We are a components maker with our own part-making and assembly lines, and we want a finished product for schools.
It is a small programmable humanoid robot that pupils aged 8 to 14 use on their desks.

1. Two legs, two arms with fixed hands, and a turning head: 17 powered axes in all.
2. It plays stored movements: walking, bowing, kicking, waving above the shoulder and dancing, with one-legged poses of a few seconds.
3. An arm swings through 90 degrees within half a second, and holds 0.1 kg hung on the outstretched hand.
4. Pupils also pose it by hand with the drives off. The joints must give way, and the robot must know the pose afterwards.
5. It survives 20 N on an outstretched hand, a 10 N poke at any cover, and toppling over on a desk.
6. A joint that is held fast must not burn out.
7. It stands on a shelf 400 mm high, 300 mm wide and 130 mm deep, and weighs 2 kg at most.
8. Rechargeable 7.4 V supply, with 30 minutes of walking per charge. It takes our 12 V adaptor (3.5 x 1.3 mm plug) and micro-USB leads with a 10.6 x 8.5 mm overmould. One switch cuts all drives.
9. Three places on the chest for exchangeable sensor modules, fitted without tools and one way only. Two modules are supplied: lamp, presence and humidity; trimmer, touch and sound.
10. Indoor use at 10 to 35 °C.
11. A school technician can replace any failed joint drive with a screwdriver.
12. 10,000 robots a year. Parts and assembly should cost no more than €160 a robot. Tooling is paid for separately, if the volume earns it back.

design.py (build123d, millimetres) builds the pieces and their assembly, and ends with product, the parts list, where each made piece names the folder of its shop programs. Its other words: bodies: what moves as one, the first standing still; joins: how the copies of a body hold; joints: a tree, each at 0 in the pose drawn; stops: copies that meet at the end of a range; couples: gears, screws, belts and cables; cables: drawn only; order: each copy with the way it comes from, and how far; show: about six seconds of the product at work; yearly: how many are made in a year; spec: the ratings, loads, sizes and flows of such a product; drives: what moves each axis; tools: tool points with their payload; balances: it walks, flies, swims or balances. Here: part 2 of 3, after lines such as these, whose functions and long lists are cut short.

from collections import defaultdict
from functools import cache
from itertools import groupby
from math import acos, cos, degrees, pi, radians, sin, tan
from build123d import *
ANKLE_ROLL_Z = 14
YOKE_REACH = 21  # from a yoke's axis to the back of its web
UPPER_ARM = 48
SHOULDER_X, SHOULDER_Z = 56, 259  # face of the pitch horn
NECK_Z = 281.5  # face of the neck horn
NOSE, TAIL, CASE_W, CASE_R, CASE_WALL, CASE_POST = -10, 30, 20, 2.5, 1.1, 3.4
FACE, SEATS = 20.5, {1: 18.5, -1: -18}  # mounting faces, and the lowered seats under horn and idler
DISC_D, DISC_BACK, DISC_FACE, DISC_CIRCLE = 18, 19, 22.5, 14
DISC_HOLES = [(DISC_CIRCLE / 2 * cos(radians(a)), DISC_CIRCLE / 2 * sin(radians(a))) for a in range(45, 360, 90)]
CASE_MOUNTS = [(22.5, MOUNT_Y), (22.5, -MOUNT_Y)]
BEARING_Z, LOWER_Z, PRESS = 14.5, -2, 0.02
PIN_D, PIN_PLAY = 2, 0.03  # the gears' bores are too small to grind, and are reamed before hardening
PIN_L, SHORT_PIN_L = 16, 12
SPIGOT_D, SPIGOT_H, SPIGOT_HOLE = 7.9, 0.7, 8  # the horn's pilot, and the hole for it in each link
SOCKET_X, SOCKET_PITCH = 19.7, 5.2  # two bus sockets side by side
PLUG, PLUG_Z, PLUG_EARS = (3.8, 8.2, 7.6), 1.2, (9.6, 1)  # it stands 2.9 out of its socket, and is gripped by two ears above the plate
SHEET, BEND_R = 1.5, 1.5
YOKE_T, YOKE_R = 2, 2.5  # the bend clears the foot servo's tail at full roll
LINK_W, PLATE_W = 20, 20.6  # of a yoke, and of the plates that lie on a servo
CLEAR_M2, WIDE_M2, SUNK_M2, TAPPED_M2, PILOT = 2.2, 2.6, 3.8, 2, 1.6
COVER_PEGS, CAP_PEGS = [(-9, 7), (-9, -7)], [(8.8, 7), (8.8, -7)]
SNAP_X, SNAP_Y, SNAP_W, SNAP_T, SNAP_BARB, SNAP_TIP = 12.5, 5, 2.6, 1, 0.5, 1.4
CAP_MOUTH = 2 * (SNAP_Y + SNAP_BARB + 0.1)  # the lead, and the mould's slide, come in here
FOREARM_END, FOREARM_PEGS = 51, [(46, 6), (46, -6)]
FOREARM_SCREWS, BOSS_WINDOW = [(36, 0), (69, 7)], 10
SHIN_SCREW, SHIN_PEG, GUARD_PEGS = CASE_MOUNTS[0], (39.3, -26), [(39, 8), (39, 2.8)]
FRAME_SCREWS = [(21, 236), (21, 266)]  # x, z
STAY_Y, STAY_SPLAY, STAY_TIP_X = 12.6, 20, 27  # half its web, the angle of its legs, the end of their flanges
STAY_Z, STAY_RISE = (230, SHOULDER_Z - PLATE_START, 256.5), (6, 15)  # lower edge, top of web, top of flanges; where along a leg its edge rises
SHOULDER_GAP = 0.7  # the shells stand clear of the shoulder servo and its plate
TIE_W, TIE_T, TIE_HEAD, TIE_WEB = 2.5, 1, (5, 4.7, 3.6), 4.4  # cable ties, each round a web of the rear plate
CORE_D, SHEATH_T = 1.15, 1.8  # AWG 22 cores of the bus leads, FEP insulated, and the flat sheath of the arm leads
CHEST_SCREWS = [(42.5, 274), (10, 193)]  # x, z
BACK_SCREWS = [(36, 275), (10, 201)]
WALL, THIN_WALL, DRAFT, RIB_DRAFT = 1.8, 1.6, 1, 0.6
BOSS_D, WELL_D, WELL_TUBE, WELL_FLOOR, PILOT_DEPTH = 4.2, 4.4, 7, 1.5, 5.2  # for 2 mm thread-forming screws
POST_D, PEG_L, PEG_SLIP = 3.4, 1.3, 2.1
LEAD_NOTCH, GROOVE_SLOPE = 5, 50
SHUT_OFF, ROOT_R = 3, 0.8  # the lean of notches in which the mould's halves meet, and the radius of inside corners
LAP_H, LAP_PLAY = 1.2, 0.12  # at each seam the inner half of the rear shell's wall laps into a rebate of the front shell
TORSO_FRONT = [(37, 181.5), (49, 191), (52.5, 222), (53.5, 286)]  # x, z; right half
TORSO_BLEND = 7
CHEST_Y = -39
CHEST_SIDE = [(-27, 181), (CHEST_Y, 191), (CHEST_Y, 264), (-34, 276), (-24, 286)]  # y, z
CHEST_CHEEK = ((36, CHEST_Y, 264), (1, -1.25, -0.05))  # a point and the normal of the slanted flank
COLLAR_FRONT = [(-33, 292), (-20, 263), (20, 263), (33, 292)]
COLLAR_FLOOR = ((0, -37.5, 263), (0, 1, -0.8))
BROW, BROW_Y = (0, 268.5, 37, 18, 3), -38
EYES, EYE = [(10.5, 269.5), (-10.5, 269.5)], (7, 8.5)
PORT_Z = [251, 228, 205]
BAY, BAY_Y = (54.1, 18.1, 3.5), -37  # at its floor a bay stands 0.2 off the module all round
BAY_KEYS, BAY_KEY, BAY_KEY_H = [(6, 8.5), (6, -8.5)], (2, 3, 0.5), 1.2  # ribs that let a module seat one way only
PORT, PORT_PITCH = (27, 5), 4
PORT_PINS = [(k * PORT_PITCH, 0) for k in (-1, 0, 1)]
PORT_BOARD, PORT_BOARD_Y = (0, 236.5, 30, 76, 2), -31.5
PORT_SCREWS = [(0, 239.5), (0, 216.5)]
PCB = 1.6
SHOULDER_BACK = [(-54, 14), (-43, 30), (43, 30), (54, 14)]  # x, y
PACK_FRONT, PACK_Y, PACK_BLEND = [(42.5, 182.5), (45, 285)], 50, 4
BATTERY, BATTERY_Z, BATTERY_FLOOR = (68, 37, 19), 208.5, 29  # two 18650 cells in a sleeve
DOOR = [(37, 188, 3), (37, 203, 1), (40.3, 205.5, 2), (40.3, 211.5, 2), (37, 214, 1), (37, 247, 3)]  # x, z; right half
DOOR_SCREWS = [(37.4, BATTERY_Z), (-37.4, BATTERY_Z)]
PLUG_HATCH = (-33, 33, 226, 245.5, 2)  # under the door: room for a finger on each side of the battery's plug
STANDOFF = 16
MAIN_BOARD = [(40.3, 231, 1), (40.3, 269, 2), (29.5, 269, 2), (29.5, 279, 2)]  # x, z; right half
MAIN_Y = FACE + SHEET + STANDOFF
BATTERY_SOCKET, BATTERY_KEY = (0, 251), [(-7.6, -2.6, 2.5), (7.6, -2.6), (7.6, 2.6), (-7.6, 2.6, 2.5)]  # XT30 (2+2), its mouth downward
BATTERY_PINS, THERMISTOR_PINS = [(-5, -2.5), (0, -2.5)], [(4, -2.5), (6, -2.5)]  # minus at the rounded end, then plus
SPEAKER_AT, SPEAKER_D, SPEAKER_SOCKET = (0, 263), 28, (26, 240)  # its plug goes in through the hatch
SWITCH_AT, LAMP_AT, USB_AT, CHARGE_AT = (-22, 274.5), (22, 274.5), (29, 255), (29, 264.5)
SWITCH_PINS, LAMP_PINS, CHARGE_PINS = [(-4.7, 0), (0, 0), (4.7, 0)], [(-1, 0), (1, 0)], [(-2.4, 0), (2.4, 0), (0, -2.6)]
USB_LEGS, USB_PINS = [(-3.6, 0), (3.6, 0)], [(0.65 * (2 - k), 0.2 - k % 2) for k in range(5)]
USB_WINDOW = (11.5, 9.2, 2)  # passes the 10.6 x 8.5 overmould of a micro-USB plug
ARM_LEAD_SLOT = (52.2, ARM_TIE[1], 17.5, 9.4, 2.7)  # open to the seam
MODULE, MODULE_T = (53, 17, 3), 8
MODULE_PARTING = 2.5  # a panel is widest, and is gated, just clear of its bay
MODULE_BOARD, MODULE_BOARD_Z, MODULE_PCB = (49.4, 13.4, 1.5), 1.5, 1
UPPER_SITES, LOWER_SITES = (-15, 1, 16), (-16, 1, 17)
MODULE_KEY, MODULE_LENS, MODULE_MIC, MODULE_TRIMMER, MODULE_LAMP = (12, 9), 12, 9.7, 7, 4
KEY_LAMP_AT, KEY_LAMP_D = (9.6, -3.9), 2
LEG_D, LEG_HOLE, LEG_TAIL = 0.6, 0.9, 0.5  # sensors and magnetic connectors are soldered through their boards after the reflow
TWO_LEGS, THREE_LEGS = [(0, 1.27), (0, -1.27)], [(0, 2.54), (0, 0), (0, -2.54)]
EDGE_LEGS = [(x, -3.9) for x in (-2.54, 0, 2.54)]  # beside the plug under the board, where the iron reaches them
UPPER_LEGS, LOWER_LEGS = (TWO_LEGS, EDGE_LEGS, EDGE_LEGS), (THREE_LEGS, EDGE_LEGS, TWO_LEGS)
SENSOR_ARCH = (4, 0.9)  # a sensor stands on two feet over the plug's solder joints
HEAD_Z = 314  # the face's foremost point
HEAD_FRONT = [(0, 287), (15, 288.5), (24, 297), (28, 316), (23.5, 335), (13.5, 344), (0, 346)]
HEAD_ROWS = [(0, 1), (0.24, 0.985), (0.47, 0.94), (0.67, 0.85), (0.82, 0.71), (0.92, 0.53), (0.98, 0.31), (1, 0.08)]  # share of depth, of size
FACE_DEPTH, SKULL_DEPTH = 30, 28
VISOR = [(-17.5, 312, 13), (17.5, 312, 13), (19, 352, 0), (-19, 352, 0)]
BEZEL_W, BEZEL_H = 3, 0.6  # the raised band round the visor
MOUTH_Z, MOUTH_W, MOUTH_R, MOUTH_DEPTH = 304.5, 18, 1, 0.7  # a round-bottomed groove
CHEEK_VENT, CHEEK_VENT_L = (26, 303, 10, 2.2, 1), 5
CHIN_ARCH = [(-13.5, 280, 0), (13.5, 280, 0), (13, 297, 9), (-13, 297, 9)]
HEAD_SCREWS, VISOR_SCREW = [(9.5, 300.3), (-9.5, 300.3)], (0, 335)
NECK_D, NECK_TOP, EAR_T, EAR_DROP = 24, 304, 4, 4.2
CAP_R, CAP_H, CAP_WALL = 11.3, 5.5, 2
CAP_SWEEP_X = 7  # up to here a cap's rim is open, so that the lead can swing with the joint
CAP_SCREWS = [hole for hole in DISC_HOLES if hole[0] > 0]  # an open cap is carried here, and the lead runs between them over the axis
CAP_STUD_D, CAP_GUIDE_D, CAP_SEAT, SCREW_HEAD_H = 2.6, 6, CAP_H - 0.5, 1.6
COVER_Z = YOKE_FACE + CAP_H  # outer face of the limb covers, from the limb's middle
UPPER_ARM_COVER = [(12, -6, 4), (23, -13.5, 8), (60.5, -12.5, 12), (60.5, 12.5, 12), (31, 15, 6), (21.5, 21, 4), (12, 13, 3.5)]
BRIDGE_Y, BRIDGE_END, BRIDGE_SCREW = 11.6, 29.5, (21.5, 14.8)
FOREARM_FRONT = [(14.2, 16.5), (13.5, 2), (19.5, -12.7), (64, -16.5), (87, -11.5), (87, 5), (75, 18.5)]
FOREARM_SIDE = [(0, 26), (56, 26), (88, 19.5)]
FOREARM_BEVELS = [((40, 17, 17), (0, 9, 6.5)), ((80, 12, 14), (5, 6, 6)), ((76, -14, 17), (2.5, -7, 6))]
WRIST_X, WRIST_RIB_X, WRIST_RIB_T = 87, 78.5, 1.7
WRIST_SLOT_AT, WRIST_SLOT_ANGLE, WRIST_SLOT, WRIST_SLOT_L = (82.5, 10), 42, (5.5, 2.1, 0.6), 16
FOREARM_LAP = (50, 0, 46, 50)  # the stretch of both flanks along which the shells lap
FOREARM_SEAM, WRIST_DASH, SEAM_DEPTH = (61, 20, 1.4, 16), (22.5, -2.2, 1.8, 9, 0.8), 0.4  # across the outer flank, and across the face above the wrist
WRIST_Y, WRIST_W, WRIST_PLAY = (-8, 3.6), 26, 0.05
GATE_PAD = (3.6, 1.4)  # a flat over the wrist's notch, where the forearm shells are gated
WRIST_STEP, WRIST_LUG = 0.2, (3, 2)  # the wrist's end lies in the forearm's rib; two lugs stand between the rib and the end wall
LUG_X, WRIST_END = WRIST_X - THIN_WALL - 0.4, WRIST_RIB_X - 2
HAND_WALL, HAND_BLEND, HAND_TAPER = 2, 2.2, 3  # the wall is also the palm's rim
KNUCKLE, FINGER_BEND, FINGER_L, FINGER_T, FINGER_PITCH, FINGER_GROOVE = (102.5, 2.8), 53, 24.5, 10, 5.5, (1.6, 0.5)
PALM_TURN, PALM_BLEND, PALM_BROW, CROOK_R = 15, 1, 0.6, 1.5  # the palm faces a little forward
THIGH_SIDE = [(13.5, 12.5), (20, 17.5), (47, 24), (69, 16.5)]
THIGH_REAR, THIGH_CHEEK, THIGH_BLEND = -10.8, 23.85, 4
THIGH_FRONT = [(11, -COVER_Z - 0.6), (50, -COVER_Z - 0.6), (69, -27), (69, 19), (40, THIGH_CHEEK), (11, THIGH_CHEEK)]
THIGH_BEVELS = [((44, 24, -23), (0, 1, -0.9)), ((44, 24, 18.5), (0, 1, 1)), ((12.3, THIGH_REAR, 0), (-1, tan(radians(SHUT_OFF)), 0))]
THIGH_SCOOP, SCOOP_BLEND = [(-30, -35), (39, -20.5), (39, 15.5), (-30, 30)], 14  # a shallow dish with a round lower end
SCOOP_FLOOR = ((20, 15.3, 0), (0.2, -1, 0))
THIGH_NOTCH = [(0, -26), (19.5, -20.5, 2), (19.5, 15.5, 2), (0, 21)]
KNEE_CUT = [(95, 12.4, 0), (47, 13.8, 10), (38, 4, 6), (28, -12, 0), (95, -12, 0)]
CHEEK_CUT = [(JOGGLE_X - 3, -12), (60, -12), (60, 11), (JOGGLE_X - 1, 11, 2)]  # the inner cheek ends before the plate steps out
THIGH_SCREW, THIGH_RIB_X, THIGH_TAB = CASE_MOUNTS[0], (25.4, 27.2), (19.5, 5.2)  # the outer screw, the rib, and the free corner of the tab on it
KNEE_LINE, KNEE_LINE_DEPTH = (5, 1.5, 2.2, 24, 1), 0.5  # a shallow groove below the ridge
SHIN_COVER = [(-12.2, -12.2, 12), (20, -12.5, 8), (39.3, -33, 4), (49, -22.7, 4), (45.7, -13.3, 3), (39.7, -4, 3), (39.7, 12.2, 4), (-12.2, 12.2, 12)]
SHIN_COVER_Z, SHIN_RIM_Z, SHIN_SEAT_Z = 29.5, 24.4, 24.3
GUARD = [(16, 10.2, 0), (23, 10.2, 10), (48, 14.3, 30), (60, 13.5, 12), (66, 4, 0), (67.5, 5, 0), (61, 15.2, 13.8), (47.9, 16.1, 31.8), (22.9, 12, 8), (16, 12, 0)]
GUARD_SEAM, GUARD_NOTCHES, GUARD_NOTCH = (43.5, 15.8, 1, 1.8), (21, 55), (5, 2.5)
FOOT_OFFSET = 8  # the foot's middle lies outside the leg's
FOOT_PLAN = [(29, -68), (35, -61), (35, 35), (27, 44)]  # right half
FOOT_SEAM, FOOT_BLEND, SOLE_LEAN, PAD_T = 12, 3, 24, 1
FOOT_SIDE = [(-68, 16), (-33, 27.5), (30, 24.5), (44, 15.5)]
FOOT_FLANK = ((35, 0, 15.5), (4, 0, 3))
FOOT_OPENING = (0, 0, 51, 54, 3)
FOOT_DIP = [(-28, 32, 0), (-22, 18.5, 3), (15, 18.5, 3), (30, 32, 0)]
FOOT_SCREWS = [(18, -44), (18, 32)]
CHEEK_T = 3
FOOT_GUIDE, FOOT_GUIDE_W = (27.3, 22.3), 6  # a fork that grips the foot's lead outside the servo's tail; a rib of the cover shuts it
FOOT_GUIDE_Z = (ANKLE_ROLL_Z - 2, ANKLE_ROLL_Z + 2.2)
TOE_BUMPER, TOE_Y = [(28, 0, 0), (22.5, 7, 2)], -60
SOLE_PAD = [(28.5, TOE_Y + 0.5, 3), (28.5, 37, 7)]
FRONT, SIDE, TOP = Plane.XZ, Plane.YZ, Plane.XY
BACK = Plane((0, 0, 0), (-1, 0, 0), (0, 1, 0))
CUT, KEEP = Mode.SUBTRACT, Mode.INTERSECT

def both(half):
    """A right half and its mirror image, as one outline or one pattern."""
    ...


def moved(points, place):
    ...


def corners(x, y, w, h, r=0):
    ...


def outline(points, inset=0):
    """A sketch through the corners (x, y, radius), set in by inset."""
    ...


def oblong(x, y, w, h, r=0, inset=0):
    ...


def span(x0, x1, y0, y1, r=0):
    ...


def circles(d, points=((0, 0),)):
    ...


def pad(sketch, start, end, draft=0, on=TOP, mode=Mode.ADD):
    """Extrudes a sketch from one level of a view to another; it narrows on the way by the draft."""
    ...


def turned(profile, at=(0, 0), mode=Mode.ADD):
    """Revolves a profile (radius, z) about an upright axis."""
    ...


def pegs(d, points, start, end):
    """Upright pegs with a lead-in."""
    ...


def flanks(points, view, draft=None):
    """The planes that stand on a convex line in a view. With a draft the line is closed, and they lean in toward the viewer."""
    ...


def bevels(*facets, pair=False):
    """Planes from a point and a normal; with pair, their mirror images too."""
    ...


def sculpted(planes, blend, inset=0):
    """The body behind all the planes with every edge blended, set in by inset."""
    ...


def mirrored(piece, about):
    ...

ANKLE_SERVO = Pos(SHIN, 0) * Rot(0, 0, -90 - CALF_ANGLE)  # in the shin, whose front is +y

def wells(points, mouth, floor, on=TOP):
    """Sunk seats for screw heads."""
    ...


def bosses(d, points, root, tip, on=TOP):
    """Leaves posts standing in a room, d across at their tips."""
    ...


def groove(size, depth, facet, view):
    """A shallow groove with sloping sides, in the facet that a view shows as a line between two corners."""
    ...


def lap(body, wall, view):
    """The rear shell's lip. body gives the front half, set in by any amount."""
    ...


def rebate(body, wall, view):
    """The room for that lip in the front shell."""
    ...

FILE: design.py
def torso_openings(way):
    """Notches in the rim for the neck, the shoulder servos, the hip yokes and, in the back, the arms' leads."""
    notches = [(53, SHOULDER_Z - (NOSE + TAIL) / 2, 10, TAIL - NOSE + 2 * SHOULDER_GAP, CASE_W / 2 + SHOULDER_GAP),
               (53, sum(STAY_Z[:2]) / 2, 10, STAY_Z[1] - STAY_Z[0] + 2 * SHOULDER_GAP, STAY_Y + 2 * SHEET + SHOULDER_GAP), (36, 186, 45, 28, DISC_FACE + SHEET + 2.5)]
    with BuildPart() as openings:
        turned([(0, 278), (NECK_D / 2 + 1.25, 278), (NECK_D / 2 + 1.25, 288), (0, 290)])
        for *size, depth in both(notches):
            pad(oblong(*size, 0, -depth * tan(radians(SHUT_OFF))), 0, way * depth, SHUT_OFF, FRONT)
        for slot in both([ARM_LEAD_SLOT] if way < 0 else []):
            pad(oblong(*slot), 0, 35, SHUT_OFF, BACK)
            pad(oblong(*slot[:2], slot[2] + 10, *slot[3:]), 0, FACE + SHEET + 2.5 * SHEATH_T, SHUT_OFF, BACK)  # blunts the edge over the sheath
    return openings.part


@cache
def chest_body(inset=0):
    with BuildPart() as body:
        add(sculpted(flanks(both(TORSO_FRONT), FRONT, DRAFT) + flanks(CHEST_SIDE, SIDE) + bevels(CHEST_CHEEK, pair=True), TORSO_BLEND, inset))
        split(bisect_by=FRONT)
        add(sculpted(flanks(COLLAR_FRONT, FRONT.offset(30), -12) + bevels(COLLAR_FLOOR), 2, -inset), mode=CUT)
        if inset == WALL:
            fillet(body.edges(Select.NEW), ROOT_R)
        add(sculpted(flanks(corners(*BROW), FRONT.offset(30), 2) + bevels(((0, BROW_Y, 0), (0, -1, 0)), ((0, -20, 0), (0, 1, 0))), 2.2, inset))
    return body.part


def chest_skin():
    with BuildPart() as skin:
        add(chest_body())
        for z in PORT_Z:
            pad(oblong(0, z, *BAY), -CHEST_Y + 0.2, -BAY_Y, 10, FRONT, CUT)
            for key in moved(BAY_KEYS, Pos(0, z)):
                pad(oblong(*key, *BAY_KEY), -BAY_Y, BAY_KEY_H - BAY_Y, 10, FRONT)
    return skin.part


def make_chest():
    plate = FACE + SHEET
    with BuildPart() as room:
        add(chest_body(WALL))
        pad(oblong(0, PORT_Z[1], BAY[0] + 3.4, PORT_Z[0] - PORT_Z[2] + BAY[1] + 3.4, 4), -CHEST_Y, -BAY_Y - WALL, 10, FRONT, CUT)
        bosses(BOSS_D, both(CHEST_SCREWS), -CHEST_Y, plate, FRONT)
        bosses(BOSS_D, PORT_SCREWS, -CHEST_Y, -PORT_BOARD_Y, FRONT)
    with BuildPart() as chest:
        add(chest_skin())
        add(room.part, mode=CUT)
        add(rebate(chest_body, WALL, FRONT), mode=CUT)
        add(torso_openings(1), mode=CUT)
        for z in PORT_Z:
            pad(oblong(0, z, *PORT, 2.4, -0.15), 34, -CHEST_Y, on=FRONT, mode=CUT)
        for eye in EYES:
            pad(oblong(*eye, *EYE, 1, -0.15), 34, -CHEST_Y, on=FRONT, mode=CUT)
        pad(circles(PILOT, both(CHEST_SCREWS)), plate, plate + PILOT_DEPTH, on=FRONT, mode=CUT)
        pad(circles(PILOT, PORT_SCREWS), -PORT_BOARD_Y, PILOT_DEPTH - PORT_BOARD_Y, on=FRONT, mode=CUT)
    return chest.part


@cache
def back_body(inset=0):
    with BuildPart() as body:
        add(sculpted(flanks(both(TORSO_FRONT), BACK, DRAFT) + flanks(SHOULDER_BACK, TOP), TORSO_BLEND, inset))
        add(sculpted(flanks(both(PACK_FRONT), BACK, DRAFT) + bevels(((0, PACK_Y, 0), (0, 1, 0))), PACK_BLEND, inset))
        split(bisect_by=BACK)
    return body.part


def battery_bay(wall=0):
    with BuildPart() as bay:
        pad(oblong(0, BATTERY_Z, BATTERY[0] + 1.2, BATTERY[1] + 1.2, 2, -wall), PACK_Y, BATTERY_FLOOR - wall, DRAFT, BACK)
        fillet(bay.edges().group_by(Axis.Y)[0], ROOT_R + wall)
    return bay.part


def back_skin():
    with BuildPart() as skin:
        add(back_body())
        pad(outline(both(DOOR)), PACK_Y, PACK_Y - WALL, DRAFT, BACK, CUT)
        add(battery_bay(), mode=CUT)
        pad(span(*PLUG_HATCH), -PACK_Y, -MAIN_Y - PCB, SHUT_OFF, FRONT, CUT)
        wells(both(BACK_SCREWS), PACK_Y, FACE + SHEET + WELL_FLOOR + 1, BACK)
    return skin.part


def make_back():
    plate, inside = FACE + SHEET, PACK_Y - WALL
    with BuildPart() as room:
        add(back_body(WALL))
        pad(span(-50, 50, 175, DOOR[-1][1] + 1.5), PACK_Y, inside - 1.4, DRAFT, BACK, CUT)
        add(battery_bay(THIN_WALL), mode=CUT)
        bosses(WELL_TUBE, both(BACK_SCREWS), PACK_Y, plate, BACK)
        for x, z in DOOR_SCREWS:
            pad(oblong(x * 1.04, z, 8, BOSS_D + 0.2), PACK_Y, inside - PILOT_DEPTH, RIB_DRAFT, BACK, CUT)
        bosses(SPEAKER_D + 2.8, [SPEAKER_AT], PACK_Y, inside - 2.5, BACK)
        pad(circles(SPEAKER_D + 0.3, [SPEAKER_AT]), inside - 2.5, inside - 0.8, on=BACK)
        pad(circles(SPEAKER_D - 4, [SPEAKER_AT]), inside - 0.8, inside, on=BACK)
    with BuildPart() as back:
        add(back_skin())
        add(room.part, mode=CUT)
        add(lap(chest_body, WALL, FRONT))
        for way in (1, -1):
            add(torso_openings(way), mode=CUT)
        pad(circles(CLEAR_M2, both(BACK_SCREWS)), plate, plate + 3, on=BACK, mode=CUT)
        pad(circles(PILOT, DOOR_SCREWS), inside - PILOT_DEPTH, inside, on=BACK, mode=CUT)
        for k, length in enumerate((12, 19, 22, 23, 22, 19, 12)):  # loudspeaker grille
            pad(oblong(0, SPEAKER_AT[1] + 3.2 * (k - 3), length, 1.6, 0.7), inside, PACK_Y, on=BACK, mode=CUT)
        for window in (oblong(*SWITCH_AT, 9.4, 4, 0.5), oblong(*USB_AT, *USB_WINDOW), circles(6.5, [CHARGE_AT]), circles(3.4, [LAMP_AT])):
            pad(window, -inside, -PACK_Y, on=FRONT, mode=CUT)
    return back.part


def make_battery_door():
    with BuildPart() as door:
        pad(outline(both(DOOR), 0.25), PACK_Y - WALL, PACK_Y + 1, DRAFT, BACK)
        add(back_body(), mode=KEEP)
        pad(circles(CLEAR_M2, DOOR_SCREWS), PACK_Y - WALL, PACK_Y, on=BACK, mode=CUT)
        for k in range(3):  # finger grip
            pad(oblong(0, 194 + 3 * k, 20, 1.4, 0.6), PACK_Y, PACK_Y - 0.4, on=BACK, mode=CUT)
    return door.part


def panel_skin():
    with BuildPart() as skin:
        for end in (0, MODULE_T):
            pad(oblong(0, 0, *MODULE), MODULE_PARTING, end, DRAFT)
        fillet(skin.edges().group_by(Axis.Z)[-1], 1)
    return skin.part


def sensor_panel(windows):
    with BuildPart() as panel:
        add(panel_skin())
        pad(oblong(0, 0, *MODULE_BOARD, -0.1), 0, MODULE_BOARD_Z + MODULE_PCB, DRAFT, mode=CUT)
        pad(oblong(0, 0, *MODULE_BOARD, 0.4), 0, MODULE_T - THIN_WALL, DRAFT, mode=CUT)
        for key in BAY_KEYS:
            pad(oblong(*key, BAY_KEY[0] + 0.4, 2 * BAY_KEY[1]), 0, BAY_KEY_H + 0.2, 3, mode=CUT)
        for window in windows:
            pad(window, MODULE_T - THIN_WALL, MODULE_T, mode=CUT)
    return panel.part


def make_upper_panel():
    lamp, lens, key = UPPER_SITES
    return sensor_panel([circles(MODULE_LAMP + 0.2, [(lamp, 0)]), circles(MODULE_LENS + 0.2, [(lens, 0)]), oblong(key, 0, *MODULE_KEY, 1, -0.1)])


def make_lower_panel():
    trimmer, key, mic = LOWER_SITES
    return sensor_panel([oblong(trimmer, 0, MODULE_TRIMMER, MODULE_TRIMMER, 0.5, -0.1), oblong(key, 0, *MODULE_KEY, 1, -0.1), circles(MODULE_MIC + 0.2, [(mic, 0)]),
                         circles(KEY_LAMP_D, [KEY_LAMP_AT])])


# ---------------------------------------------------------------- head
@cache
def head_body(depth, inset=0):
    """Half an egg, lofted from the seam to the face (depth > 0) or to the back of the head."""
    way, size = (1 if depth > 0 else -1), 1 - inset / 28
    rows = [(-0.1, 1.003)] + HEAD_ROWS[1:]
    with BuildPart() as body:
        for along, share in rows:
            with BuildSketch(FRONT.offset(along * (depth - way * inset))):
                with BuildLine():
                    Spline([(x * size * share, HEAD_Z + (z - HEAD_Z) * size * share) for x, z in both(HEAD_FRONT)], periodic=True)
                make_face()
        loft()
        split(bisect_by=FRONT if way > 0 else BACK)
    return body.part


def face_body(inset):
    return head_body(FACE_DEPTH, inset)


def cheek_vents():
    with BuildPart() as vents:
        for vent in both([CHEEK_VENT]):
            pad(oblong(*vent), 0, CHEEK_VENT_L, SHUT_OFF, FRONT)
    return vents.part


def mouth_groove():
    lips = [head_body(FACE_DEPTH).find_intersection_points(Axis((x, -2 * FACE_DEPTH, MOUTH_Z), (0, 1, 0)))[0][0] for x in (-MOUTH_W / 2, 0, MOUTH_W / 2)]
    with BuildPart() as mouth:
        with BuildLine():
            path = ThreePointArc(*(point - Vector(0, MOUTH_R - MOUTH_DEPTH) for point in lips))
        with BuildSketch(Plane(path @ 0, z_dir=path % 0)):
            Circle(MOUTH_R)
        sweep()
    return mouth.part


def make_face_shell():
    with BuildPart() as bezel:
        add(head_body(FACE_DEPTH, -BEZEL_H))
        pad(outline(VISOR, -BEZEL_W - 1), -1, FACE_DEPTH + 2, DRAFT, FRONT, KEEP)
    with BuildPart() as room:
        add(head_body(FACE_DEPTH, WALL))
        bosses(BOSS_D, HEAD_SCREWS, FACE_DEPTH, EAR_T / 2, FRONT)
    with BuildPart() as shell:
        add(head_body(FACE_DEPTH))
        add(bezel.part)
        add(room.part, mode=CUT)
        add(rebate(face_body, WALL, FRONT), mode=CUT)
        add(cheek_vents(), mode=CUT)
        pad(outline(VISOR, -0.3), FACE_DEPTH + 1, -1, RIB_DRAFT, FRONT, CUT)
        pad(outline(CHIN_ARCH, -0.2), FACE_DEPTH + 1, -1, RIB_DRAFT, FRONT, CUT)
        add(mouth_groove(), mode=CUT)
        pad(circles(PILOT, HEAD_SCREWS), EAR_T / 2, EAR_T / 2 + PILOT_DEPTH, on=FRONT, mode=CUT)
    return shell.part


def make_visor():
    with BuildPart() as room:
        add(head_body(FACE_DEPTH, WALL))
        bosses(BOSS_D, [VISOR_SCREW], FACE_DEPTH, 0, FRONT)
    with BuildPart() as visor:
        add(head_body(FACE_DEPTH))
        add(room.part, mode=CUT)
        add(rebate(face_body, WALL, FRONT), mode=CUT)
        pad(outline(VISOR, -0.2), FACE_DEPTH + 1, -1, RIB_DRAFT, FRONT, KEEP)
        pad(circles(PILOT, [VISOR_SCREW]), 0, PILOT_DEPTH, on=FRONT, mode=CUT)
    return visor.part


def skull_skin(inset=0):
    with BuildPart() as skin:
        add(head_body(-SKULL_DEPTH, inset))
        wells(HEAD_SCREWS, SKULL_DEPTH, EAR_T / 2 + WELL_FLOOR, BACK)
        wells([VISOR_SCREW], SKULL_DEPTH, WELL_FLOOR, BACK)
    return skin.part


def make_skull():
    with BuildPart() as room:
        add(head_body(-SKULL_DEPTH, WALL))
        bosses(WELL_TUBE, HEAD_SCREWS, SKULL_DEPTH, EAR_T / 2, BACK)
        bosses(WELL_TUBE, [VISOR_SCREW], SKULL_DEPTH, 0, BACK)
    with BuildPart() as skull:
        add(skull_skin())
        add(room.part, mode=CUT)
        add(lap(face_body, WALL, FRONT))
        pad(circles(NECK_D + 1), 280, 295, mode=CUT)
        pad(circles(CLEAR_M2, HEAD_SCREWS + [VISOR_SCREW]), 0, 3, on=BACK, mode=CUT)
    return skull.part


def neck_openings():  # for the head's bosses
    with BuildPart() as openings:
        for x, z in HEAD_SCREWS:
            pad(oblong(x * 1.1, 0, 10.6, 30), NECK_TOP, z - EAR_DROP, SHUT_OFF)
    return openings.part


def make_neck():
    r = NECK_D / 2
    with BuildPart() as neck:
        turned([(SPIGOT_HOLE / 2, NECK_Z), (r - 0.8, NECK_Z, 0.6), (r, NECK_TOP), (r - THIN_WALL, NECK_TOP), (r - 0.8 - THIN_WALL, NECK_Z + SHEET), (SPIGOT_HOLE / 2, NECK_Z + SHEET)])
        add(neck_openings(), mode=CUT)
        for x, z in HEAD_SCREWS:  # ears that the head's bosses clamp
            pad(oblong(x * 0.89, 0, 5, EAR_T + 0.4), NECK_Z + SHEET, z - EAR_DROP, RIB_DRAFT)
            pad(oblong(x * 0.93, 0, 5.2, EAR_T + 0.09), z - EAR_DROP, NECK_TOP, RIB_DRAFT)
        pad(circles(CLEAR_M2, HEAD_SCREWS), -EAR_T, EAR_T, on=FRONT, mode=CUT)
        pad(circles(CLEAR_M2, DISC_HOLES), NECK_Z, NECK_Z + SHEET, mode=CUT)
    return neck.part


# ---------------------------------------------------------------- arms; left front pieces have +y outward and +z forward
def cup_body(points, start, end, blend, inset=0):
    way = 1 if end > start else -1
    with BuildPart() as body:
        pad(outline(points, inset), start, end - way * inset, DRAFT)
        fillet(body.edges().group_by(Axis.Z)[-1 if way > 0 else 0], blend - inset)
    return body.part


def cap_body(inset=0):
    return cup_body([(-CAP_R, -CAP_R, CAP_R - 0.1), (YOKE_REACH, -CAP_R, 3), (YOKE_REACH, CAP_R, 3), (-CAP_R, CAP_R, CAP_R - 0.1)], 0, CAP_H, 2.4, inset)


@cache
def make_joint_cap():
    """Two pegs locate it and two hooks hold it; their backs slope, so that it can be prised off."""
    ceiling, tip, inner = CAP_H - CAP_WALL, -YOKE_T - SNAP_TIP, SNAP_Y - SNAP_T
    hook = [(inner - 0.1, ceiling), (SNAP_Y + 0.06, ceiling), (SNAP_Y, -YOKE_T), (SNAP_Y + SNAP_BARB, -YOKE_T - 0.3), (SNAP_Y - 0.2, tip), (inner, tip)]
    with BuildPart() as hooks:
        for side in (1, -1):
            pad(outline([(side * y, z) for y, z in hook]), 0, YOKE_REACH, on=SIDE)
        pad(oblong(SNAP_X, 0, SNAP_W + 0.1, LINK_W), ceiling, tip, RIB_DRAFT, mode=KEEP)
    with BuildPart() as cap:
        add(cap_body())
        add(cap_body(CAP_WALL), mode=CUT)
        pad(oblong(YOKE_REACH, 0, 10, CAP_MOUTH), 0, ceiling, mode=CUT)
        add(hooks.part)
        pad(circles(POST_D - 0.4, CAP_PEGS), ceiling, 0, DRAFT)
        pegs(PEG_SLIP, CAP_PEGS, 0, 0.1 - YOKE_T)
    return cap.part


def cap_openings(lead_notch=False):
    """The open stretch of the rim, and the notch by which an arm's lead comes in."""
    with BuildPart() as openings:
        pad(span(-20, CAP_SWEEP_X, -20, 20), 0, CAP_H - CAP_WALL, SHUT_OFF)
        if lead_notch:
            pad(oblong(YOKE_REACH, 0, 11.2, LEAD_NOTCH + 1.2, 2), 0, CAP_H, SHUT_OFF)
    return openings.part


def make_leg_cap():
    with BuildPart() as cap:
        add(make_joint_cap())
        add(cap_openings(), mode=CUT)
        pad(circles(CAP_STUD_D, CAP_SCREWS), CAP_H - CAP_WALL, SCREW_HEAD_H + 0.1, DRAFT)  # pressed, it stands on two screw heads
    return cap.part


def rear_cap_skin():
    with BuildPart() as skin:
        add(cap_body())
        wells(CAP_SCREWS, CAP_H, CAP_SEAT)
    return skin.part


def make_rear_shoulder_cap():
    """Two of the idler's screws hold it. Its cross rib clamps the lead's sheath on the yoke, and the cores bend round its two bosses."""
    ceiling, rib_x = CAP_H - CAP_WALL, CAP_PEGS[0][0]
    with BuildPart() as cap:
        add(rear_cap_skin())
        add(cap_body(CAP_WALL), mode=CUT)
        add(cap_openings(lead_notch=True), mode=CUT)
        pad(oblong(rib_x, 0, 1.4, 2 * CAP_PEGS[0][1]), ceiling, 0, DRAFT)
        pad(circles(POST_D - 0.8, CAP_PEGS), ceiling, 0, DRAFT)
        pad(oblong(rib_x, 0, 4, 2 * CORE_D + SHEATH_T + 0.5), 0, SHEATH_T - 0.3, DRAFT, mode=CUT)
        pad(circles(CAP_GUIDE_D, CAP_SCREWS), ceiling, 0, DRAFT)
        pegs(PEG_SLIP, CAP_PEGS, 0, 0.1 - YOKE_T)
        pad(circles(CLEAR_M2, CAP_SCREWS), 0, CAP_H, mode=CUT)
    return cap.part


def upper_arm_skin(rear):
    with BuildPart() as skin:
        add(cup_body(UPPER_ARM_COVER, 0, COVER_Z, 2.4))
        if rear:
            wells([BRIDGE_SCREW], COVER_Z, WELL_FLOOR)
    return skin.part


def upper_arm_openings(rear):
    """Room for the servo, which leaves only the bridge standing, and in the rear cover the ways for the lead."""
    roof = COVER_Z - THIN_WALL - 0.2
    with BuildPart() as openings:
        pad(outline([(0, -20), (70, -20), (70, 30), (BRIDGE_END, 30), (BRIDGE_END, BRIDGE_Y - 2), (17, BRIDGE_Y - 2), (17, BRIDGE_Y), (0, BRIDGE_Y)]), 0, DISC_FACE + 0.2, SHUT_OFF)
        if rear:
            pad(oblong(12, 0, 16, LEAD_NOTCH + 2), DISC_FACE, roof, SHUT_OFF)
            pad(span(UPPER_ARM - 3, 66, -16, 16), DISC_FACE, roof, SHUT_OFF)  # the lead swings with the elbow
    return openings.part


@cache
def upper_arm_cover(rear):
    plate, posts = DISC_FACE + SHEET, moved(COVER_PEGS, Pos(UPPER_ARM, 0))
    with BuildPart() as room:
        add(cup_body(UPPER_ARM_COVER, 0, COVER_Z, 2.4, THIN_WALL))
        bosses(WELL_TUBE if rear else BOSS_D, [BRIDGE_SCREW], COVER_Z, 0)
        pad(oblong(BRIDGE_SCREW[0], BRIDGE_SCREW[1] + 4, 5 if rear else 1.8, 5), COVER_Z, 0, RIB_DRAFT, mode=CUT)
        bosses(POST_D, posts, COVER_Z, plate)
    with BuildPart() as cover:
        add(upper_arm_skin(rear))
        add(room.part, mode=CUT)
        add(upper_arm_openings(rear), mode=CUT)
        pegs(PEG_SLIP, posts, plate, plate - PEG_L)
        pad(circles(CLEAR_M2 if rear else PILOT, [BRIDGE_SCREW]), 0, PILOT_DEPTH, mode=CUT)
    return cover.part


def make_left_upper_arm_front():
    return upper_arm_cover(False)


def make_right_upper_arm_front():
    return mirrored(make_left_upper_arm_front(), FRONT)


def make_left_upper_arm_rear():
    return mirrored(upper_arm_cover(True), TOP)


def make_right_upper_arm_rear():
    return mirrored(make_left_upper_arm_rear(), FRONT)


@cache
def forearm_body(inset=0):
    with BuildPart() as body:
        add(sculpted(flanks(FOREARM_FRONT, TOP, DRAFT) + flanks(FOREARM_SIDE, FRONT) + bevels(*FOREARM_BEVELS), 4.2, inset))
        split(bisect_by=TOP)
    return body.part


def forearm_skin(rear):
    with BuildPart() as line:
        pad(oblong(*FOREARM_SEAM), COVER_Z, -1, RIB_DRAFT)
        add(forearm_body(SEAM_DEPTH), mode=CUT)
    with BuildPart() as skin:
        add(forearm_body())
        add(line.part, mode=CUT)
        groove(WRIST_DASH, SEAM_DEPTH, FOREARM_SIDE[1:], FRONT)
        if rear:
            wells(FOREARM_SCREWS, COVER_Z, WELL_FLOOR)
    return skin.part


def wrist_seat(x0, x1, draft, play=WRIST_PLAY, mode=Mode.ADD):
    """A notch that fits the wrist at its floor."""
    spread = play + WRIST_W / 2 * tan(radians(draft))
    pad(span(x0, x1, WRIST_Y[0] - spread, WRIST_Y[1] + spread), 0, WRIST_W / 2 + play, draft, mode=mode)

def forearm_openings(rear):
    """Notches for the elbow servo and the wrist, the slot across the wrist and, in the rear shell, the way for the plug."""
    depth = FACE + SHEET + 0.2
    half = PLATE_W / 2 + 0.2 + depth * tan(radians(SHUT_OFF))
    with BuildPart() as openings:
        pad(span(0, 25, -half, half), 0, depth, SHUT_OFF)
        wrist_seat(WRIST_X - 5, WRIST_X + FINGER_L, SHUT_OFF)
        pad(outline(moved(corners(0, 0, *WRIST_SLOT), Pos(*WRIST_SLOT_AT) * Rot(0, 0, WRIST_SLOT_ANGLE))), 0, WRIST_SLOT_L / 2, SHUT_OFF)
        if rear:
            pad(span(5, SOCKET_X + 2, -PLUG_EARS[0] / 2 - 2, PLUG_EARS[0] / 2 + 2, 3), 0, COVER_Z, SHUT_OFF)
    return openings.part


@cache
def forearm_shell(rear):
    plate = FACE + SHEET
    with BuildPart() as joint:
        add((lap if rear else rebate)(forearm_body, THIN_WALL, TOP))
        pad(oblong(*FOREARM_LAP, 0, 2 * LAP_PLAY * rear), 0, COVER_Z, mode=KEEP)
    with BuildPart() as room:
        add(forearm_body(THIN_WALL))
        pad(oblong(WRIST_RIB_X, 0, WRIST_RIB_T, 50), 26, 0, RIB_DRAFT, mode=CUT)
        fillet([edge for edge in room.edges(Select.NEW) if edge.center().Z > 0.1], ROOT_R)
        bosses(WELL_TUBE if rear else BOSS_D, FOREARM_SCREWS, COVER_Z, 0)
        bosses(POST_D, FOREARM_PEGS, COVER_Z, plate)
    with BuildPart() as shell:
        add(forearm_skin(rear))
        add(room.part, mode=CUT)
        if rear:
            add(mirrored(joint.part, TOP))
        else:
            add(joint.part, mode=CUT)
        add(forearm_openings(rear), mode=CUT)
        pad(oblong(sum(WRIST_Y) / 2, WRIST_W / 2 + WRIST_PLAY + GATE_PAD[1] / 2, *GATE_PAD), WRIST_X - 1, WRIST_X, on=SIDE)
        wrist_seat(WRIST_RIB_X - 2, WRIST_RIB_X + 2, RIB_DRAFT, -WRIST_STEP, CUT)
        pegs(PEG_SLIP, FOREARM_PEGS, plate, plate - PEG_L)
        pad(circles(CLEAR_M2 if rear else PILOT, FOREARM_SCREWS), 0, PILOT_DEPTH, mode=CUT)
    return shell.part


def make_left_forearm_front():
    return forearm_shell(False)


def make_right_forearm_front():
    return mirrored(make_left_forearm_front(), FRONT)


def make_left_forearm_rear():
    return mirrored(forearm_shell(True), TOP)


def make_right_forearm_rear():
    return mirrored(make_left_forearm_rear(), FRONT)


FINGERS = Plane(KNUCKLE, (cos(radians(FINGER_BEND)), -sin(radians(FINGER_BEND))), (sin(radians(FINGER_BEND)), cos(radians(FINGER_BEND))))  # their back; x runs to the tips
PALM = Plane(FINGERS.offset(-FINGER_T).origin, z_dir=Vector(0, 0, tan(radians(PALM_TURN))) - FINGERS.z_dir)
FINGER_TIPS = Plane(FINGERS.origin + FINGERS.x_dir * FINGER_L, z_dir=FINGERS.x_dir)


def hand_flanks():
    """The back of wrist and fingers, the finger tips, and both edges."""
    edges = [((LUG_X, 0, side * WRIST_W / 2), (tan(radians(HAND_TAPER)), 0, side)) for side in (1, -1)]
    return [*flanks([(LUG_X, WRIST_Y[1]), KNUCKLE, tuple(FINGER_TIPS.origin)[:2]], TOP), FINGER_TIPS, *bevels(*edges)]


def wrist_wall(way):
    """A face of the wall between the wrist's bore and the palm, seen from the bore (-1) or from the palm (1)."""
    return Plane((LUG_X, WRIST_Y[0]), z_dir=(tan(radians(RIB_DRAFT)), way, 0))


@cache
def hand_skin():
    with BuildPart() as skin:
        add(sculpted([*hand_flanks(), Plane((0, 0, 0), z_dir=(-1, 0, 0))], HAND_BLEND))
        split(bisect_by=SIDE.offset(LUG_X))
        for k in (-1, 0, 1):  # grooves between the fingers
            pad(oblong(FINGER_L / 2, k * FINGER_PITCH, FINGER_L + 4, FINGER_GROOVE[0]), 0.1, -FINGER_GROOVE[1], 30, FINGERS, CUT)
    return skin.part


@cache
def make_left_hand():
    """A hollow wrist, and fingers that bend inward round a plain, rimmed palm."""
    mouth = Plane((WRIST_END - 8, 0, 0), z_dir=(-1, 0, 0))
    tube = [(WRIST_Y[0], -WRIST_W / 2), (WRIST_Y[1], -WRIST_W / 2, HAND_BLEND), (WRIST_Y[1], WRIST_W / 2, HAND_BLEND), (WRIST_Y[0], WRIST_W / 2)]
    with BuildPart() as hand:
        add(hand_skin())
        add(sculpted([wrist_wall(1), -PALM], CROOK_R), mode=CUT)
        pad(outline(tube, WRIST_STEP), LUG_X, WRIST_END, RIB_DRAFT, SIDE)
        pad(oblong(sum(WRIST_Y) / 2, 0, WRIST_LUG[0], WRIST_W + 2 * WRIST_LUG[1], 0.5), LUG_X, WRIST_RIB_X + WRIST_RIB_T / 2, RIB_DRAFT, SIDE)
        add(sculpted([*hand_flanks(), wrist_wall(-1).offset(PALM_BROW), mouth], HAND_WALL + PALM_BLEND, HAND_WALL), mode=CUT)
        add(sculpted([*hand_flanks(), wrist_wall(1).offset(HAND_WALL - PALM_BROW), mouth], HAND_WALL + PALM_BLEND, HAND_WALL), mode=CUT)
    return hand.part


def make_right_hand():
    return mirrored(make_left_hand(), FRONT)


# ---------------------------------------------------------------- legs; left thigh and shin pieces have +y forward and -z outward
@cache
def thigh_body(inset=0):
    with BuildPart() as body:
        add(sculpted(flanks(THIGH_FRONT, FRONT.offset(-THIGH_REAR), -RIB_DRAFT) + flanks(THIGH_SIDE, TOP) + bevels(*THIGH_BEVELS), THIGH_BLEND, inset))
        split(bisect_by=BACK.offset(THIGH_REAR))
        add(sculpted(flanks(THIGH_SCOOP, FRONT, 0) + bevels(SCOOP_FLOOR), SCOOP_BLEND, -inset), mode=CUT)
    return body.part


def thigh_openings():
    """Room for the knee and the inner plate, and the notch between the two horns."""
    with BuildPart() as openings:
        pad(outline(KNEE_CUT), -55, 50)
        pad(outline(CHEEK_CUT), 15, 50)
        pad(outline(THIGH_NOTCH, -1), -THIGH_REAR, -20, SHUT_OFF, FRONT)
    return openings.part


def thigh_screw_way():
    """The outer screw's hole in the tab, and the way for its head through the cheek."""
    head, end = -FACE - SHEET - WALL - SCREW_HEAD_H, -2 * COVER_Z
    with BuildPart() as passage:
        turned([(0, -FACE), (CLEAR_M2 / 2, -FACE), (CLEAR_M2 / 2, head), (WELL_D / 2, head), (WELL_D / 2, end), (0, end)], THIGH_SCREW)
    return passage.part


def thigh_skin():
    with BuildPart() as skin:
        add(thigh_body())
        groove(KNEE_LINE, KNEE_LINE_DEPTH, THIGH_SIDE[2:], TOP)
    return skin.part


@cache
def make_left_thigh_cover():
    """Two screws hold its inner cheek, and a third holds the tab of a rib on the outer plate."""
    seat = 0.15 - FACE - SHEET
    with BuildPart() as room:
        add(thigh_body(THIN_WALL))
        pad(span(*THIGH_RIB_X, -35, seat), -25, -4, RIB_DRAFT, FRONT, CUT)
        pad(span(THIGH_TAB[0], THIGH_RIB_X[1], seat - WALL - 0.3, seat), -25, -THIGH_TAB[1], RIB_DRAFT, FRONT, CUT)
    with BuildPart() as cover:
        add(thigh_skin())
        add(room.part, mode=CUT)
        add(thigh_openings(), mode=CUT)
        pad(span(0, 17, 2.3 - COVER_Z, FACE + SHEET + 0.35), -THIGH_REAR, -PLATE_W / 2 - 0.1, RIB_DRAFT, FRONT, CUT)  # the hip servo and its plates
        pad(circles(CLEAR_M2, CASE_MOUNTS), FACE, 30, mode=CUT)
        add(thigh_screw_way(), mode=CUT)
    return cover.part


def make_right_thigh_cover():
    return mirrored(make_left_thigh_cover(), FRONT)


def shin_cover_skin():
    with BuildPart() as skin:
        add(cup_body(SHIN_COVER, -FACE - SHEET, -SHIN_COVER_Z, 2.4))
        wells([SHIN_SCREW], -SHIN_COVER_Z, -SHIN_SEAT_Z)
    return skin.part


def shin_cover_openings():
    plate, roof = -FACE - SHEET, THIN_WALL + 0.1 - SHIN_COVER_Z
    with BuildPart() as openings:
        pad(outline([(-20, 20), (9, 20), (11, 0), (33, -22), (-20, -22)]), plate, -SHIN_RIM_Z, SHUT_OFF)  # the thigh plate swings under here
        pad(span(-20, 14, -14, 6), plate, roof, SHUT_OFF)  # the lead swings with the knee
        pad(outline(moved(corners(SOCKET_X - 5, 0, 10, PLUG_EARS[0] + 1), ANKLE_SERVO)), plate, roof, SHUT_OFF)
    return openings.part


@cache
def make_left_shin_cover():
    plate = -FACE - SHEET
    with BuildPart() as room:
        add(cup_body(SHIN_COVER, plate, -SHIN_COVER_Z, 2.4, THIN_WALL))
        bosses(WELL_TUBE, [SHIN_SCREW], -SHIN_COVER_Z, plate)
        pad(oblong(SHIN_SCREW[0], 0, WELL_TUBE, PLUG_EARS[0] + 0.6), plate, plate - THIN_WALL, RIB_DRAFT)  # the knee plug's ear lies under the boss
        bosses(POST_D, [SHIN_PEG], -SHIN_COVER_Z, plate)
    with BuildPart() as cover:
        add(shin_cover_skin())
        add(room.part, mode=CUT)
        add(shin_cover_openings(), mode=CUT)
        pegs(PEG_SLIP, [SHIN_PEG], plate, plate + PEG_L)
        pad(circles(CLEAR_M2, [SHIN_SCREW]), plate, -SHIN_COVER_Z, mode=CUT)
    return cover.part


def make_right_shin_cover():
    return mirrored(make_left_shin_cover(), FRONT)


def make_shin_guard():
    with BuildPart() as guard:
        pad(outline(GUARD), 0, FACE - 0.05, RIB_DRAFT)
        pad(oblong(*GUARD_SEAM, 0, -0.2), FACE, 0, RIB_DRAFT, mode=CUT)
        for x in GUARD_NOTCHES:
            pad(oblong(x, 13, GUARD_NOTCH[0], 10), FACE, FACE - GUARD_NOTCH[1], 3, mode=CUT)
        pad(span(GUARD_PEGS[0][0] - 1.4, GUARD_PEGS[0][0] + 1.4, 1.3, 13.8, 1.2), 0, FACE - 0.05, RIB_DRAFT)
        pegs(PEG_SLIP, GUARD_PEGS, FACE - 0.05, FACE + PEG_L)
        mirror(about=TOP)
    return guard.part


@cache
def sole_body(inset=0):
    with BuildPart() as body:
        sides = flanks(both(FOOT_PLAN), TOP.offset(FOOT_SEAM), -2) + flanks(both(FOOT_PLAN), TOP.offset(FOOT_SEAM - 2), -SOLE_LEAN)
        add(sculpted(sides + bevels(((0, 0, PAD_T), (0, 0, -1)), ((0, 0, 30), (0, 0, 1))), FOOT_BLEND, inset))
        split(bisect_by=TOP.offset(FOOT_SEAM), keep=Keep.BOTTOM)
    return body.part


def sole_skin():
    with BuildPart() as skin:
        add(sole_body())
        pad(outline(both(TOE_BUMPER)), 0, 20, on=toe_plane(), mode=CUT)
        wells(both(FOOT_SCREWS), PAD_T, FOOT_SEAM - WELL_FLOOR)
    return skin.part


def toe_plane():
    return Plane((0, TOE_Y, 0), (1, 0, 0), (0, -1, -tan(radians(2))))


@cache
def make_left_sole():
    screw_x = CASE_MOUNTS[0][0] - FOOT_OFFSET
    screw_z, under = ANKLE_ROLL_Z + CASE_MOUNTS[0][1], ANKLE_ROLL_Z - CASE_W / 2
    floor = PAD_T + 2
    with BuildPart() as room:
        add(sole_body(2))
        pad(outline(both(TOE_BUMPER), -WALL), -WALL, 20, on=toe_plane(), mode=CUT)
        bosses(WELL_TUBE, both(FOOT_SCREWS), PAD_T, FOOT_SEAM)
        for y, top in ((-44, 8), (-29, 8), (-16, under - 0.05), (16, under - 0.05), (32, 8)):  # ribs
            pad(oblong(0, y, 80, 1.4), PAD_T, top, RIB_DRAFT, mode=CUT)
    with BuildPart() as sole:
        add(sole_skin())
        add(room.part, mode=CUT)
        for way in (1, -1):  # cheeks that hold the ankle roll servo
            pad(oblong(screw_x + 2.5, way * (FACE + CHEEK_T / 2 + 0.08), 11, CHEEK_T + 0.2), floor, screw_z + 3, RIB_DRAFT)
        for x, way in ((NOSE, -1), (TAIL, 1)):  # blocks at its nose and tail take its torque
            for y in (-11, 11):
                pad(oblong(x - FOOT_OFFSET + way * 2.5, y, 5, 1.6), floor - 0.5, FOOT_SEAM - 2.5, RIB_DRAFT)
        pad(oblong(*FOOT_GUIDE, FOOT_GUIDE_W, 2), floor - 0.5, FOOT_GUIDE_Z[1], RIB_DRAFT)
        pad(oblong(*FOOT_GUIDE, CORE_D, 4), *FOOT_GUIDE_Z[::-1], RIB_DRAFT, mode=CUT)
        pad(circles(CLEAR_M2, [(screw_x, screw_z)]), -25, 25, on=FRONT, mode=CUT)
        pad(circles(CLEAR_M2, both(FOOT_SCREWS)), 0, FOOT_SEAM, mode=CUT)
    return sole.part


def make_right_sole():
    return mirrored(make_left_sole(), SIDE)


@cache
def foot_body(inset=0):
    with BuildPart() as body:
        add(sculpted(flanks(both(FOOT_PLAN), TOP.offset(FOOT_SEAM), 2) + flanks(FOOT_SIDE, SIDE) + bevels(FOOT_FLANK, pair=True), FOOT_BLEND, inset))
        split(bisect_by=TOP.offset(FOOT_SEAM))
    return body.part


def foot_skin():
    with BuildPart() as skin:
        add(foot_body())
        pad(outline(FOOT_DIP), -40, 40, on=SIDE, mode=CUT)
    return skin.part


def make_foot_cover():
    with BuildPart() as room:
        add(foot_body(WALL))
        bosses(BOSS_D, both(FOOT_SCREWS), 30, FOOT_SEAM)
        for spot in both([FOOT_GUIDE]):
            pad(oblong(*spot, 2 * FOOT_GUIDE_W, 1.4), 30, FOOT_GUIDE_Z[1] + 0.1, RIB_DRAFT, mode=CUT)
    with BuildPart() as cover:
        add(foot_skin())
        add(room.part, mode=CUT)
        pad(oblong(*FOOT_OPENING), FOOT_SEAM, 30, DRAFT, mode=CUT)
        pad(circles(PILOT, both(FOOT_SCREWS)), FOOT_SEAM, FOOT_SEAM + PILOT_DEPTH, mode=CUT)
    return cover.part


def make_toe_bumper():
    with BuildPart() as bumper:
        add(sole_body(-0.3))
        pad(outline(both(TOE_BUMPER)), 0, 20, on=toe_plane(), mode=KEEP)
    return bumper.part


def make_sole_pad():
    with BuildPart() as sheet:
        pad(outline(both(SOLE_PAD)), 0, PAD_T)
        pad(circles(WELL_D + 1, both(FOOT_SCREWS)), 0, PAD_T, mode=CUT)  # the screwdriver's way to the foot screws
    return sheet.part


# ---------------------------------------------------------------- boards and bought parts
def make_main_board():
    with BuildPart() as board:
        pad(outline(both(MAIN_BOARD)), 0, PCB)
        pad(circles(CLEAR_M2, both(FRAME_SCREWS)), 0, PCB, mode=CUT)
        for spot, pins, d in ((BATTERY_SOCKET, BATTERY_PINS, 1.8), (BATTERY_SOCKET, THERMISTOR_PINS, 0.8), (SWITCH_AT, SWITCH_PINS, 1.6), (LAMP_AT, LAMP_PINS, 0.8),
                              (CHARGE_AT, CHARGE_PINS, 1.6), (USB_AT, USB_LEGS, 1.35), (USB_AT, USB_PINS, 0.45)):
            pad(circles(d, moved(pins, Pos(*spot))), 0, PCB, mode=CUT)
    return board.part


def make_port_board():
    with BuildPart() as board:
        pad(oblong(*PORT_BOARD), 0, PCB)
        pad(circles(CLEAR_M2, PORT_SCREWS), 0, PCB, mode=CUT)
        for z in PORT_Z:
            pad(circles(LEG_HOLE, moved(PORT_PINS, Pos(0, z))), 0, PCB, mode=CUT)
        for eye in EYES:
            pad(circles(LEG_HOLE, moved(THREE_LEGS, Pos(*eye))), 0, PCB, mode=CUT)
    return board.part


def sensor_board(sites, patterns):
    with BuildPart() as board:
        pad(oblong(0, 0, *MODULE_BOARD), 0, MODULE_PCB)
        for x, pattern in ((0, PORT_PINS), *zip(sites, patterns)):
            pad(circles(LEG_HOLE, moved(pattern, Pos(x, 0))), 0, MODULE_PCB, mode=CUT)
    return board.part


def make_upper_sensor_board():
    return sensor_board(UPPER_SITES, UPPER_LEGS)


def make_lower_sensor_board():
    return sensor_board(LOWER_SITES, LOWER_LEGS)


def solder_legs(points, board=MODULE_PCB):
    pad(circles(LEG_D, points), 0, -board - LEG_TAIL)


def sensor_feet():
    pad(oblong(0, 0, MODULE[0], SENSOR_ARCH[0]), 0, SENSOR_ARCH[1], mode=CUT)
    solder_legs(EDGE_LEGS)


def block(sketch, height, edge=0.3):
    with BuildPart() as part:
        pad(sketch, 0, height)
        chamfer(part.edges().group_by(Axis.Z)[-1], edge)
    return part.part


def make_port_socket():
    height = PORT_BOARD_Y - BAY_Y
    with BuildPart() as socket:
        add(block(oblong(0, 0, *PORT, 2.4), height))
        pad(circles(1.6, PORT_PINS), height, height - 0.3, mode=CUT)  # contact pads
        solder_legs(PORT_PINS, PCB)
    return socket.part


def make_port_plug():
    with BuildPart() as plug:
        add(block(oblong(0, 0, *PORT, 2.4), MODULE_BOARD_Z))
        pad(circles(0.9, PORT_PINS), 0, -0.3)  # sprung pins, pushed in
        pad(circles(LEG_D, PORT_PINS), MODULE_BOARD_Z, MODULE_BOARD_Z + MODULE_PCB + LEG_TAIL)
    return plug.part


def make_range_eye():
    with BuildPart() as eye:
        add(block(oblong(0, 0, *EYE, 1), PORT_BOARD_Y - BROW_Y - 0.3))
        solder_legs(THREE_LEGS, PCB)
    return eye.part


SENSOR_H = MODULE_T - MODULE_BOARD_Z - MODULE_PCB


def make_module_lamp():
    with BuildPart() as lamp:
        turned([(0, 0), (MODULE_LAMP / 2, 0), (MODULE_LAMP / 2, SENSOR_H + 1, 1.6), (0, SENSOR_H + 1)])
        solder_legs(TWO_LEGS)
    return lamp.part


def make_presence_sensor():
    r = MODULE_LENS / 2
    with BuildPart() as can:
        turned([(0, 0), (r, 0), (r, SENSOR_H + 1, 0.8), (r - 2, SENSOR_H + 1), (r - 2, SENSOR_H - 1), (0, SENSOR_H - 1)])
        sensor_feet()
    return can.part


def make_presence_lens():
    with BuildPart() as lens:
        turned([(0, SENSOR_H - 1), (MODULE_LENS / 2 - 2, SENSOR_H - 1), (MODULE_LENS / 2 - 2, SENSOR_H + 0.8, 1.4), (0, SENSOR_H + 0.8)])
    return lens.part


def make_humidity_sensor():
    with BuildPart() as sensor:
        add(make_touch_key())
        for y in (-2, 0, 2):
            pad(oblong(0, y, 7, 0.8), SENSOR_H + 0.6, SENSOR_H, mode=CUT)
    return sensor.part


def make_touch_key():
    with BuildPart() as key:
        add(block(oblong(0, 0, *MODULE_KEY, 1), SENSOR_H + 0.6))
        sensor_feet()
    return key.part


def make_trimmer():
    with BuildPart() as trimmer:
        add(block(oblong(0, 0, MODULE_TRIMMER, MODULE_TRIMMER, 0.5), SENSOR_H))
        pad(circles(4), SENSOR_H, SENSOR_H + 0.6)
        pad(oblong(0, 0, 3, 0.7), SENSOR_H, SENSOR_H + 0.6, mode=CUT)
        solder_legs(THREE_LEGS)
    return trimmer.part


def make_microphone():
    r = MODULE_MIC / 2
    with BuildPart() as can:
        turned([(0, 0), (r, 0), (r, SENSOR_H + 0.4, 0.4), (r - 1, SENSOR_H + 0.4), (r - 1, SENSOR_H), (0, SENSOR_H)])
        solder_legs(TWO_LEGS)
    return can.part


def make_microphone_felt():
    with BuildPart() as felt:
        pad(circles(MODULE_MIC - 2), SENSOR_H, SENSOR_H + 0.4)
    return felt.part


def make_battery():
    length, width, depth = BATTERY
    with BuildPart() as pack:
        pad(oblong(BATTERY_FLOOR + depth / 2, BATTERY_Z, depth, width, 9), -length / 2, length / 2, on=SIDE)
        fillet(pack.faces().filter_by(Axis.X).edges(), 1)
    return pack.part


def make_battery_socket():
    with BuildPart() as socket:
        pad(outline(BATTERY_KEY), 0, 8)
        pad(outline(BATTERY_KEY, 0.6 + PRESS), 2, 8, mode=CUT)
    return socket.part


def make_battery_plug():
    with BuildPart() as plug:
        pad(outline(BATTERY_KEY, 0.6), 2, 8)
        pad(outline(BATTERY_KEY), 8, 15)
    return plug.part


def make_loudspeaker():
    r = SPEAKER_D / 2
    with BuildPart() as speaker:
        turned([(0, -1), (4.9, -2), (r - 2, -0.4), (r - 2, 0), (r, 0), (r, -1.1), (11.7, -1.1), (11.4, -3.1), (6.75, -3.1), (6.75, -5), (0, -5)])
    return speaker.part


def make_speaker_socket():
    with BuildPart() as socket:
        pad(oblong(0, 0, 4.25, 3.2), 0, 4.2)
        pad(oblong(0, 0, 3.2, 2.2, 0, PRESS), 1, 4.2, mode=CUT)
    return socket.part


def make_speaker_plug():
    with BuildPart() as plug:
        pad(oblong(0, 0, 3.2, 2.2), 1, 5)
    return plug.part


def make_switch_body():
    with BuildPart() as body:
        pad(oblong(0, 0, 12.3, 6.5), 0, 0.8)
        pad(oblong(0, 0, 12.7, 6.9), 0.8, 8)
        for pin in SWITCH_PINS:
            pad(oblong(*pin, 1.2, 0.4), 0, -3.2)
        pad(oblong(0, 0, 8.2, 3.2), 7, 8, mode=CUT)
    return body.part


def make_switch_lever():
    with BuildPart() as lever:
        pad(oblong(-2, 0, 4, 3), 7.05, 12)
    return lever.part


def make_usb_socket():  # USB micro-B, upright
    with BuildPart() as socket:
        pad(oblong(0, 0, 7.5, 2.5, 0.6), 0, 9)
        pad(oblong(0, 0, 6.9, 1.85, 0.3), 4, 9, mode=CUT)
        pad(oblong(0, 0.3, 5, 0.6), 4, 8)
        for leg in USB_LEGS:  # the shell's legs are soldered through the board
            pad(oblong(*leg, 0.3, 1.1), 0, -PCB - 0.6)
    return socket.part


def make_charge_socket():  # DC 3.5 x 1.3
    with BuildPart() as socket:
        pad(oblong(0, 0, 7, 7, 0.5), 0, 8.3)
        pad(circles(6), 8.3, 10.2)
        pad(circles(3.8), 1.5, 10.2, mode=CUT)
        pad(circles(1.3), 1.5, 9)
        for x, y in CHARGE_PINS:  # soldered through the board
            pad(oblong(x, -y, 1.2, 0.4), 0, -PCB - 1)
    return socket.part


def make_charge_lamp():
    with BuildPart() as lamp:
        turned([(0, 0), (2, 0), (2, 6), (1.5, 6), (1.5, 10.4, 1.4), (0, 10.4)])
        pad(circles(0.5, LAMP_PINS), 0, -PCB - 1)
    return lamp.part


def make_spacer():
    with BuildPart() as post:
        pad(circles(4), 0, STANDOFF)
        pad(circles(CLEAR_M2), 0, STANDOFF, mode=CUT)
    return post.part


def pan_screw(d, length, head_d, head_h, point):
    with BuildPart() as screw:
        turned([(0, -length), (max(d / 2 - point, 0.1 * d), -length), (d / 2, point - length), (d / 2, 0), (head_d / 2, 0), (head_d / 2, head_h / 2), (0.33 * head_d, head_h), (0, head_h)])
        for size in ((d, d / 4), (d / 4, d)):
            pad(oblong(0, 0, *size), head_h, head_h * 0.4, mode=CUT)
    return screw.part


def make_frame_screw():
    return pan_screw(2, 5, 4, SCREW_HEAD_H, 0.24)


def make_short_frame_screw():
    return pan_screw(2, 4, 4, SCREW_HEAD_H, 0.24)


def make_board_screw():  # through main board, spacer and rear plate into the shoulder bracket
    return pan_screw(2, 25, 4, SCREW_HEAD_H, 0.24)


def make_cap_screw():
    return pan_screw(2, 10, 4, SCREW_HEAD_H, 0.24)


def make_sunk_screw():
    with BuildPart() as screw:
        turned([(0, -8), (0.7, -8), (1, -7.5), (1, 1 - SUNK_M2 / 2), (SUNK_M2 / 2, 0), (0, 0)])
        for size in ((2, 0.5), (0.5, 2)):
            pad(oblong(0, 0, *size), 0, -0.7, mode=CUT)
    return screw.part


def make_shell_screw():
    return pan_screw(2, 6, 3.8, 1.66, 1.6)


def make_long_shell_screw():
    return pan_screw(2, 8, 3.8, 1.66, 1.6)


def make_head_screw():
    return pan_screw(2, 10, 3.8, 1.66, 1.6)


def make_case_screw():
    return pan_screw(1.6, 26, 3, 1.33, 1.28)


def make_horn_screw():
    return pan_screw(2.5, 5, 6.3, 1.1, 0.3)


def dowel(length):
    with BuildPart() as pin:
        pad(circles(PIN_D), 0, length)
        chamfer(pin.edges().filter_by(GeomType.CIRCLE), 0.3)
    return pin.part


def make_gear_pin():
    return dowel(PIN_L)


def make_short_gear_pin():
    return dowel(SHORT_PIN_L)


def cable_tie(bundle):
    """Closed round a web of sheet under z = 0 and a flat bundle that runs along x on it; the head lies under the sheet."""
    loop = (0, (bundle - SHEET) / 2, TIE_WEB, bundle + SHEET)
    with BuildPart() as tie:
        pad(oblong(*loop[:2], loop[2] + 2 * TIE_T, loop[3] + 2 * TIE_T, 1.5), -TIE_W / 2, TIE_W / 2, on=SIDE)
        pad(oblong(0, 0, TIE_HEAD[1], TIE_HEAD[0], 1), -SHEET, -SHEET - TIE_HEAD[2])
        pad(oblong(*loop[:2], loop[2] + 0.1, loop[3]), -TIE_W, TIE_W, on=SIDE, mode=CUT)
    return tie.part


def make_arm_lead_tie():
    return cable_tie(SHEATH_T)
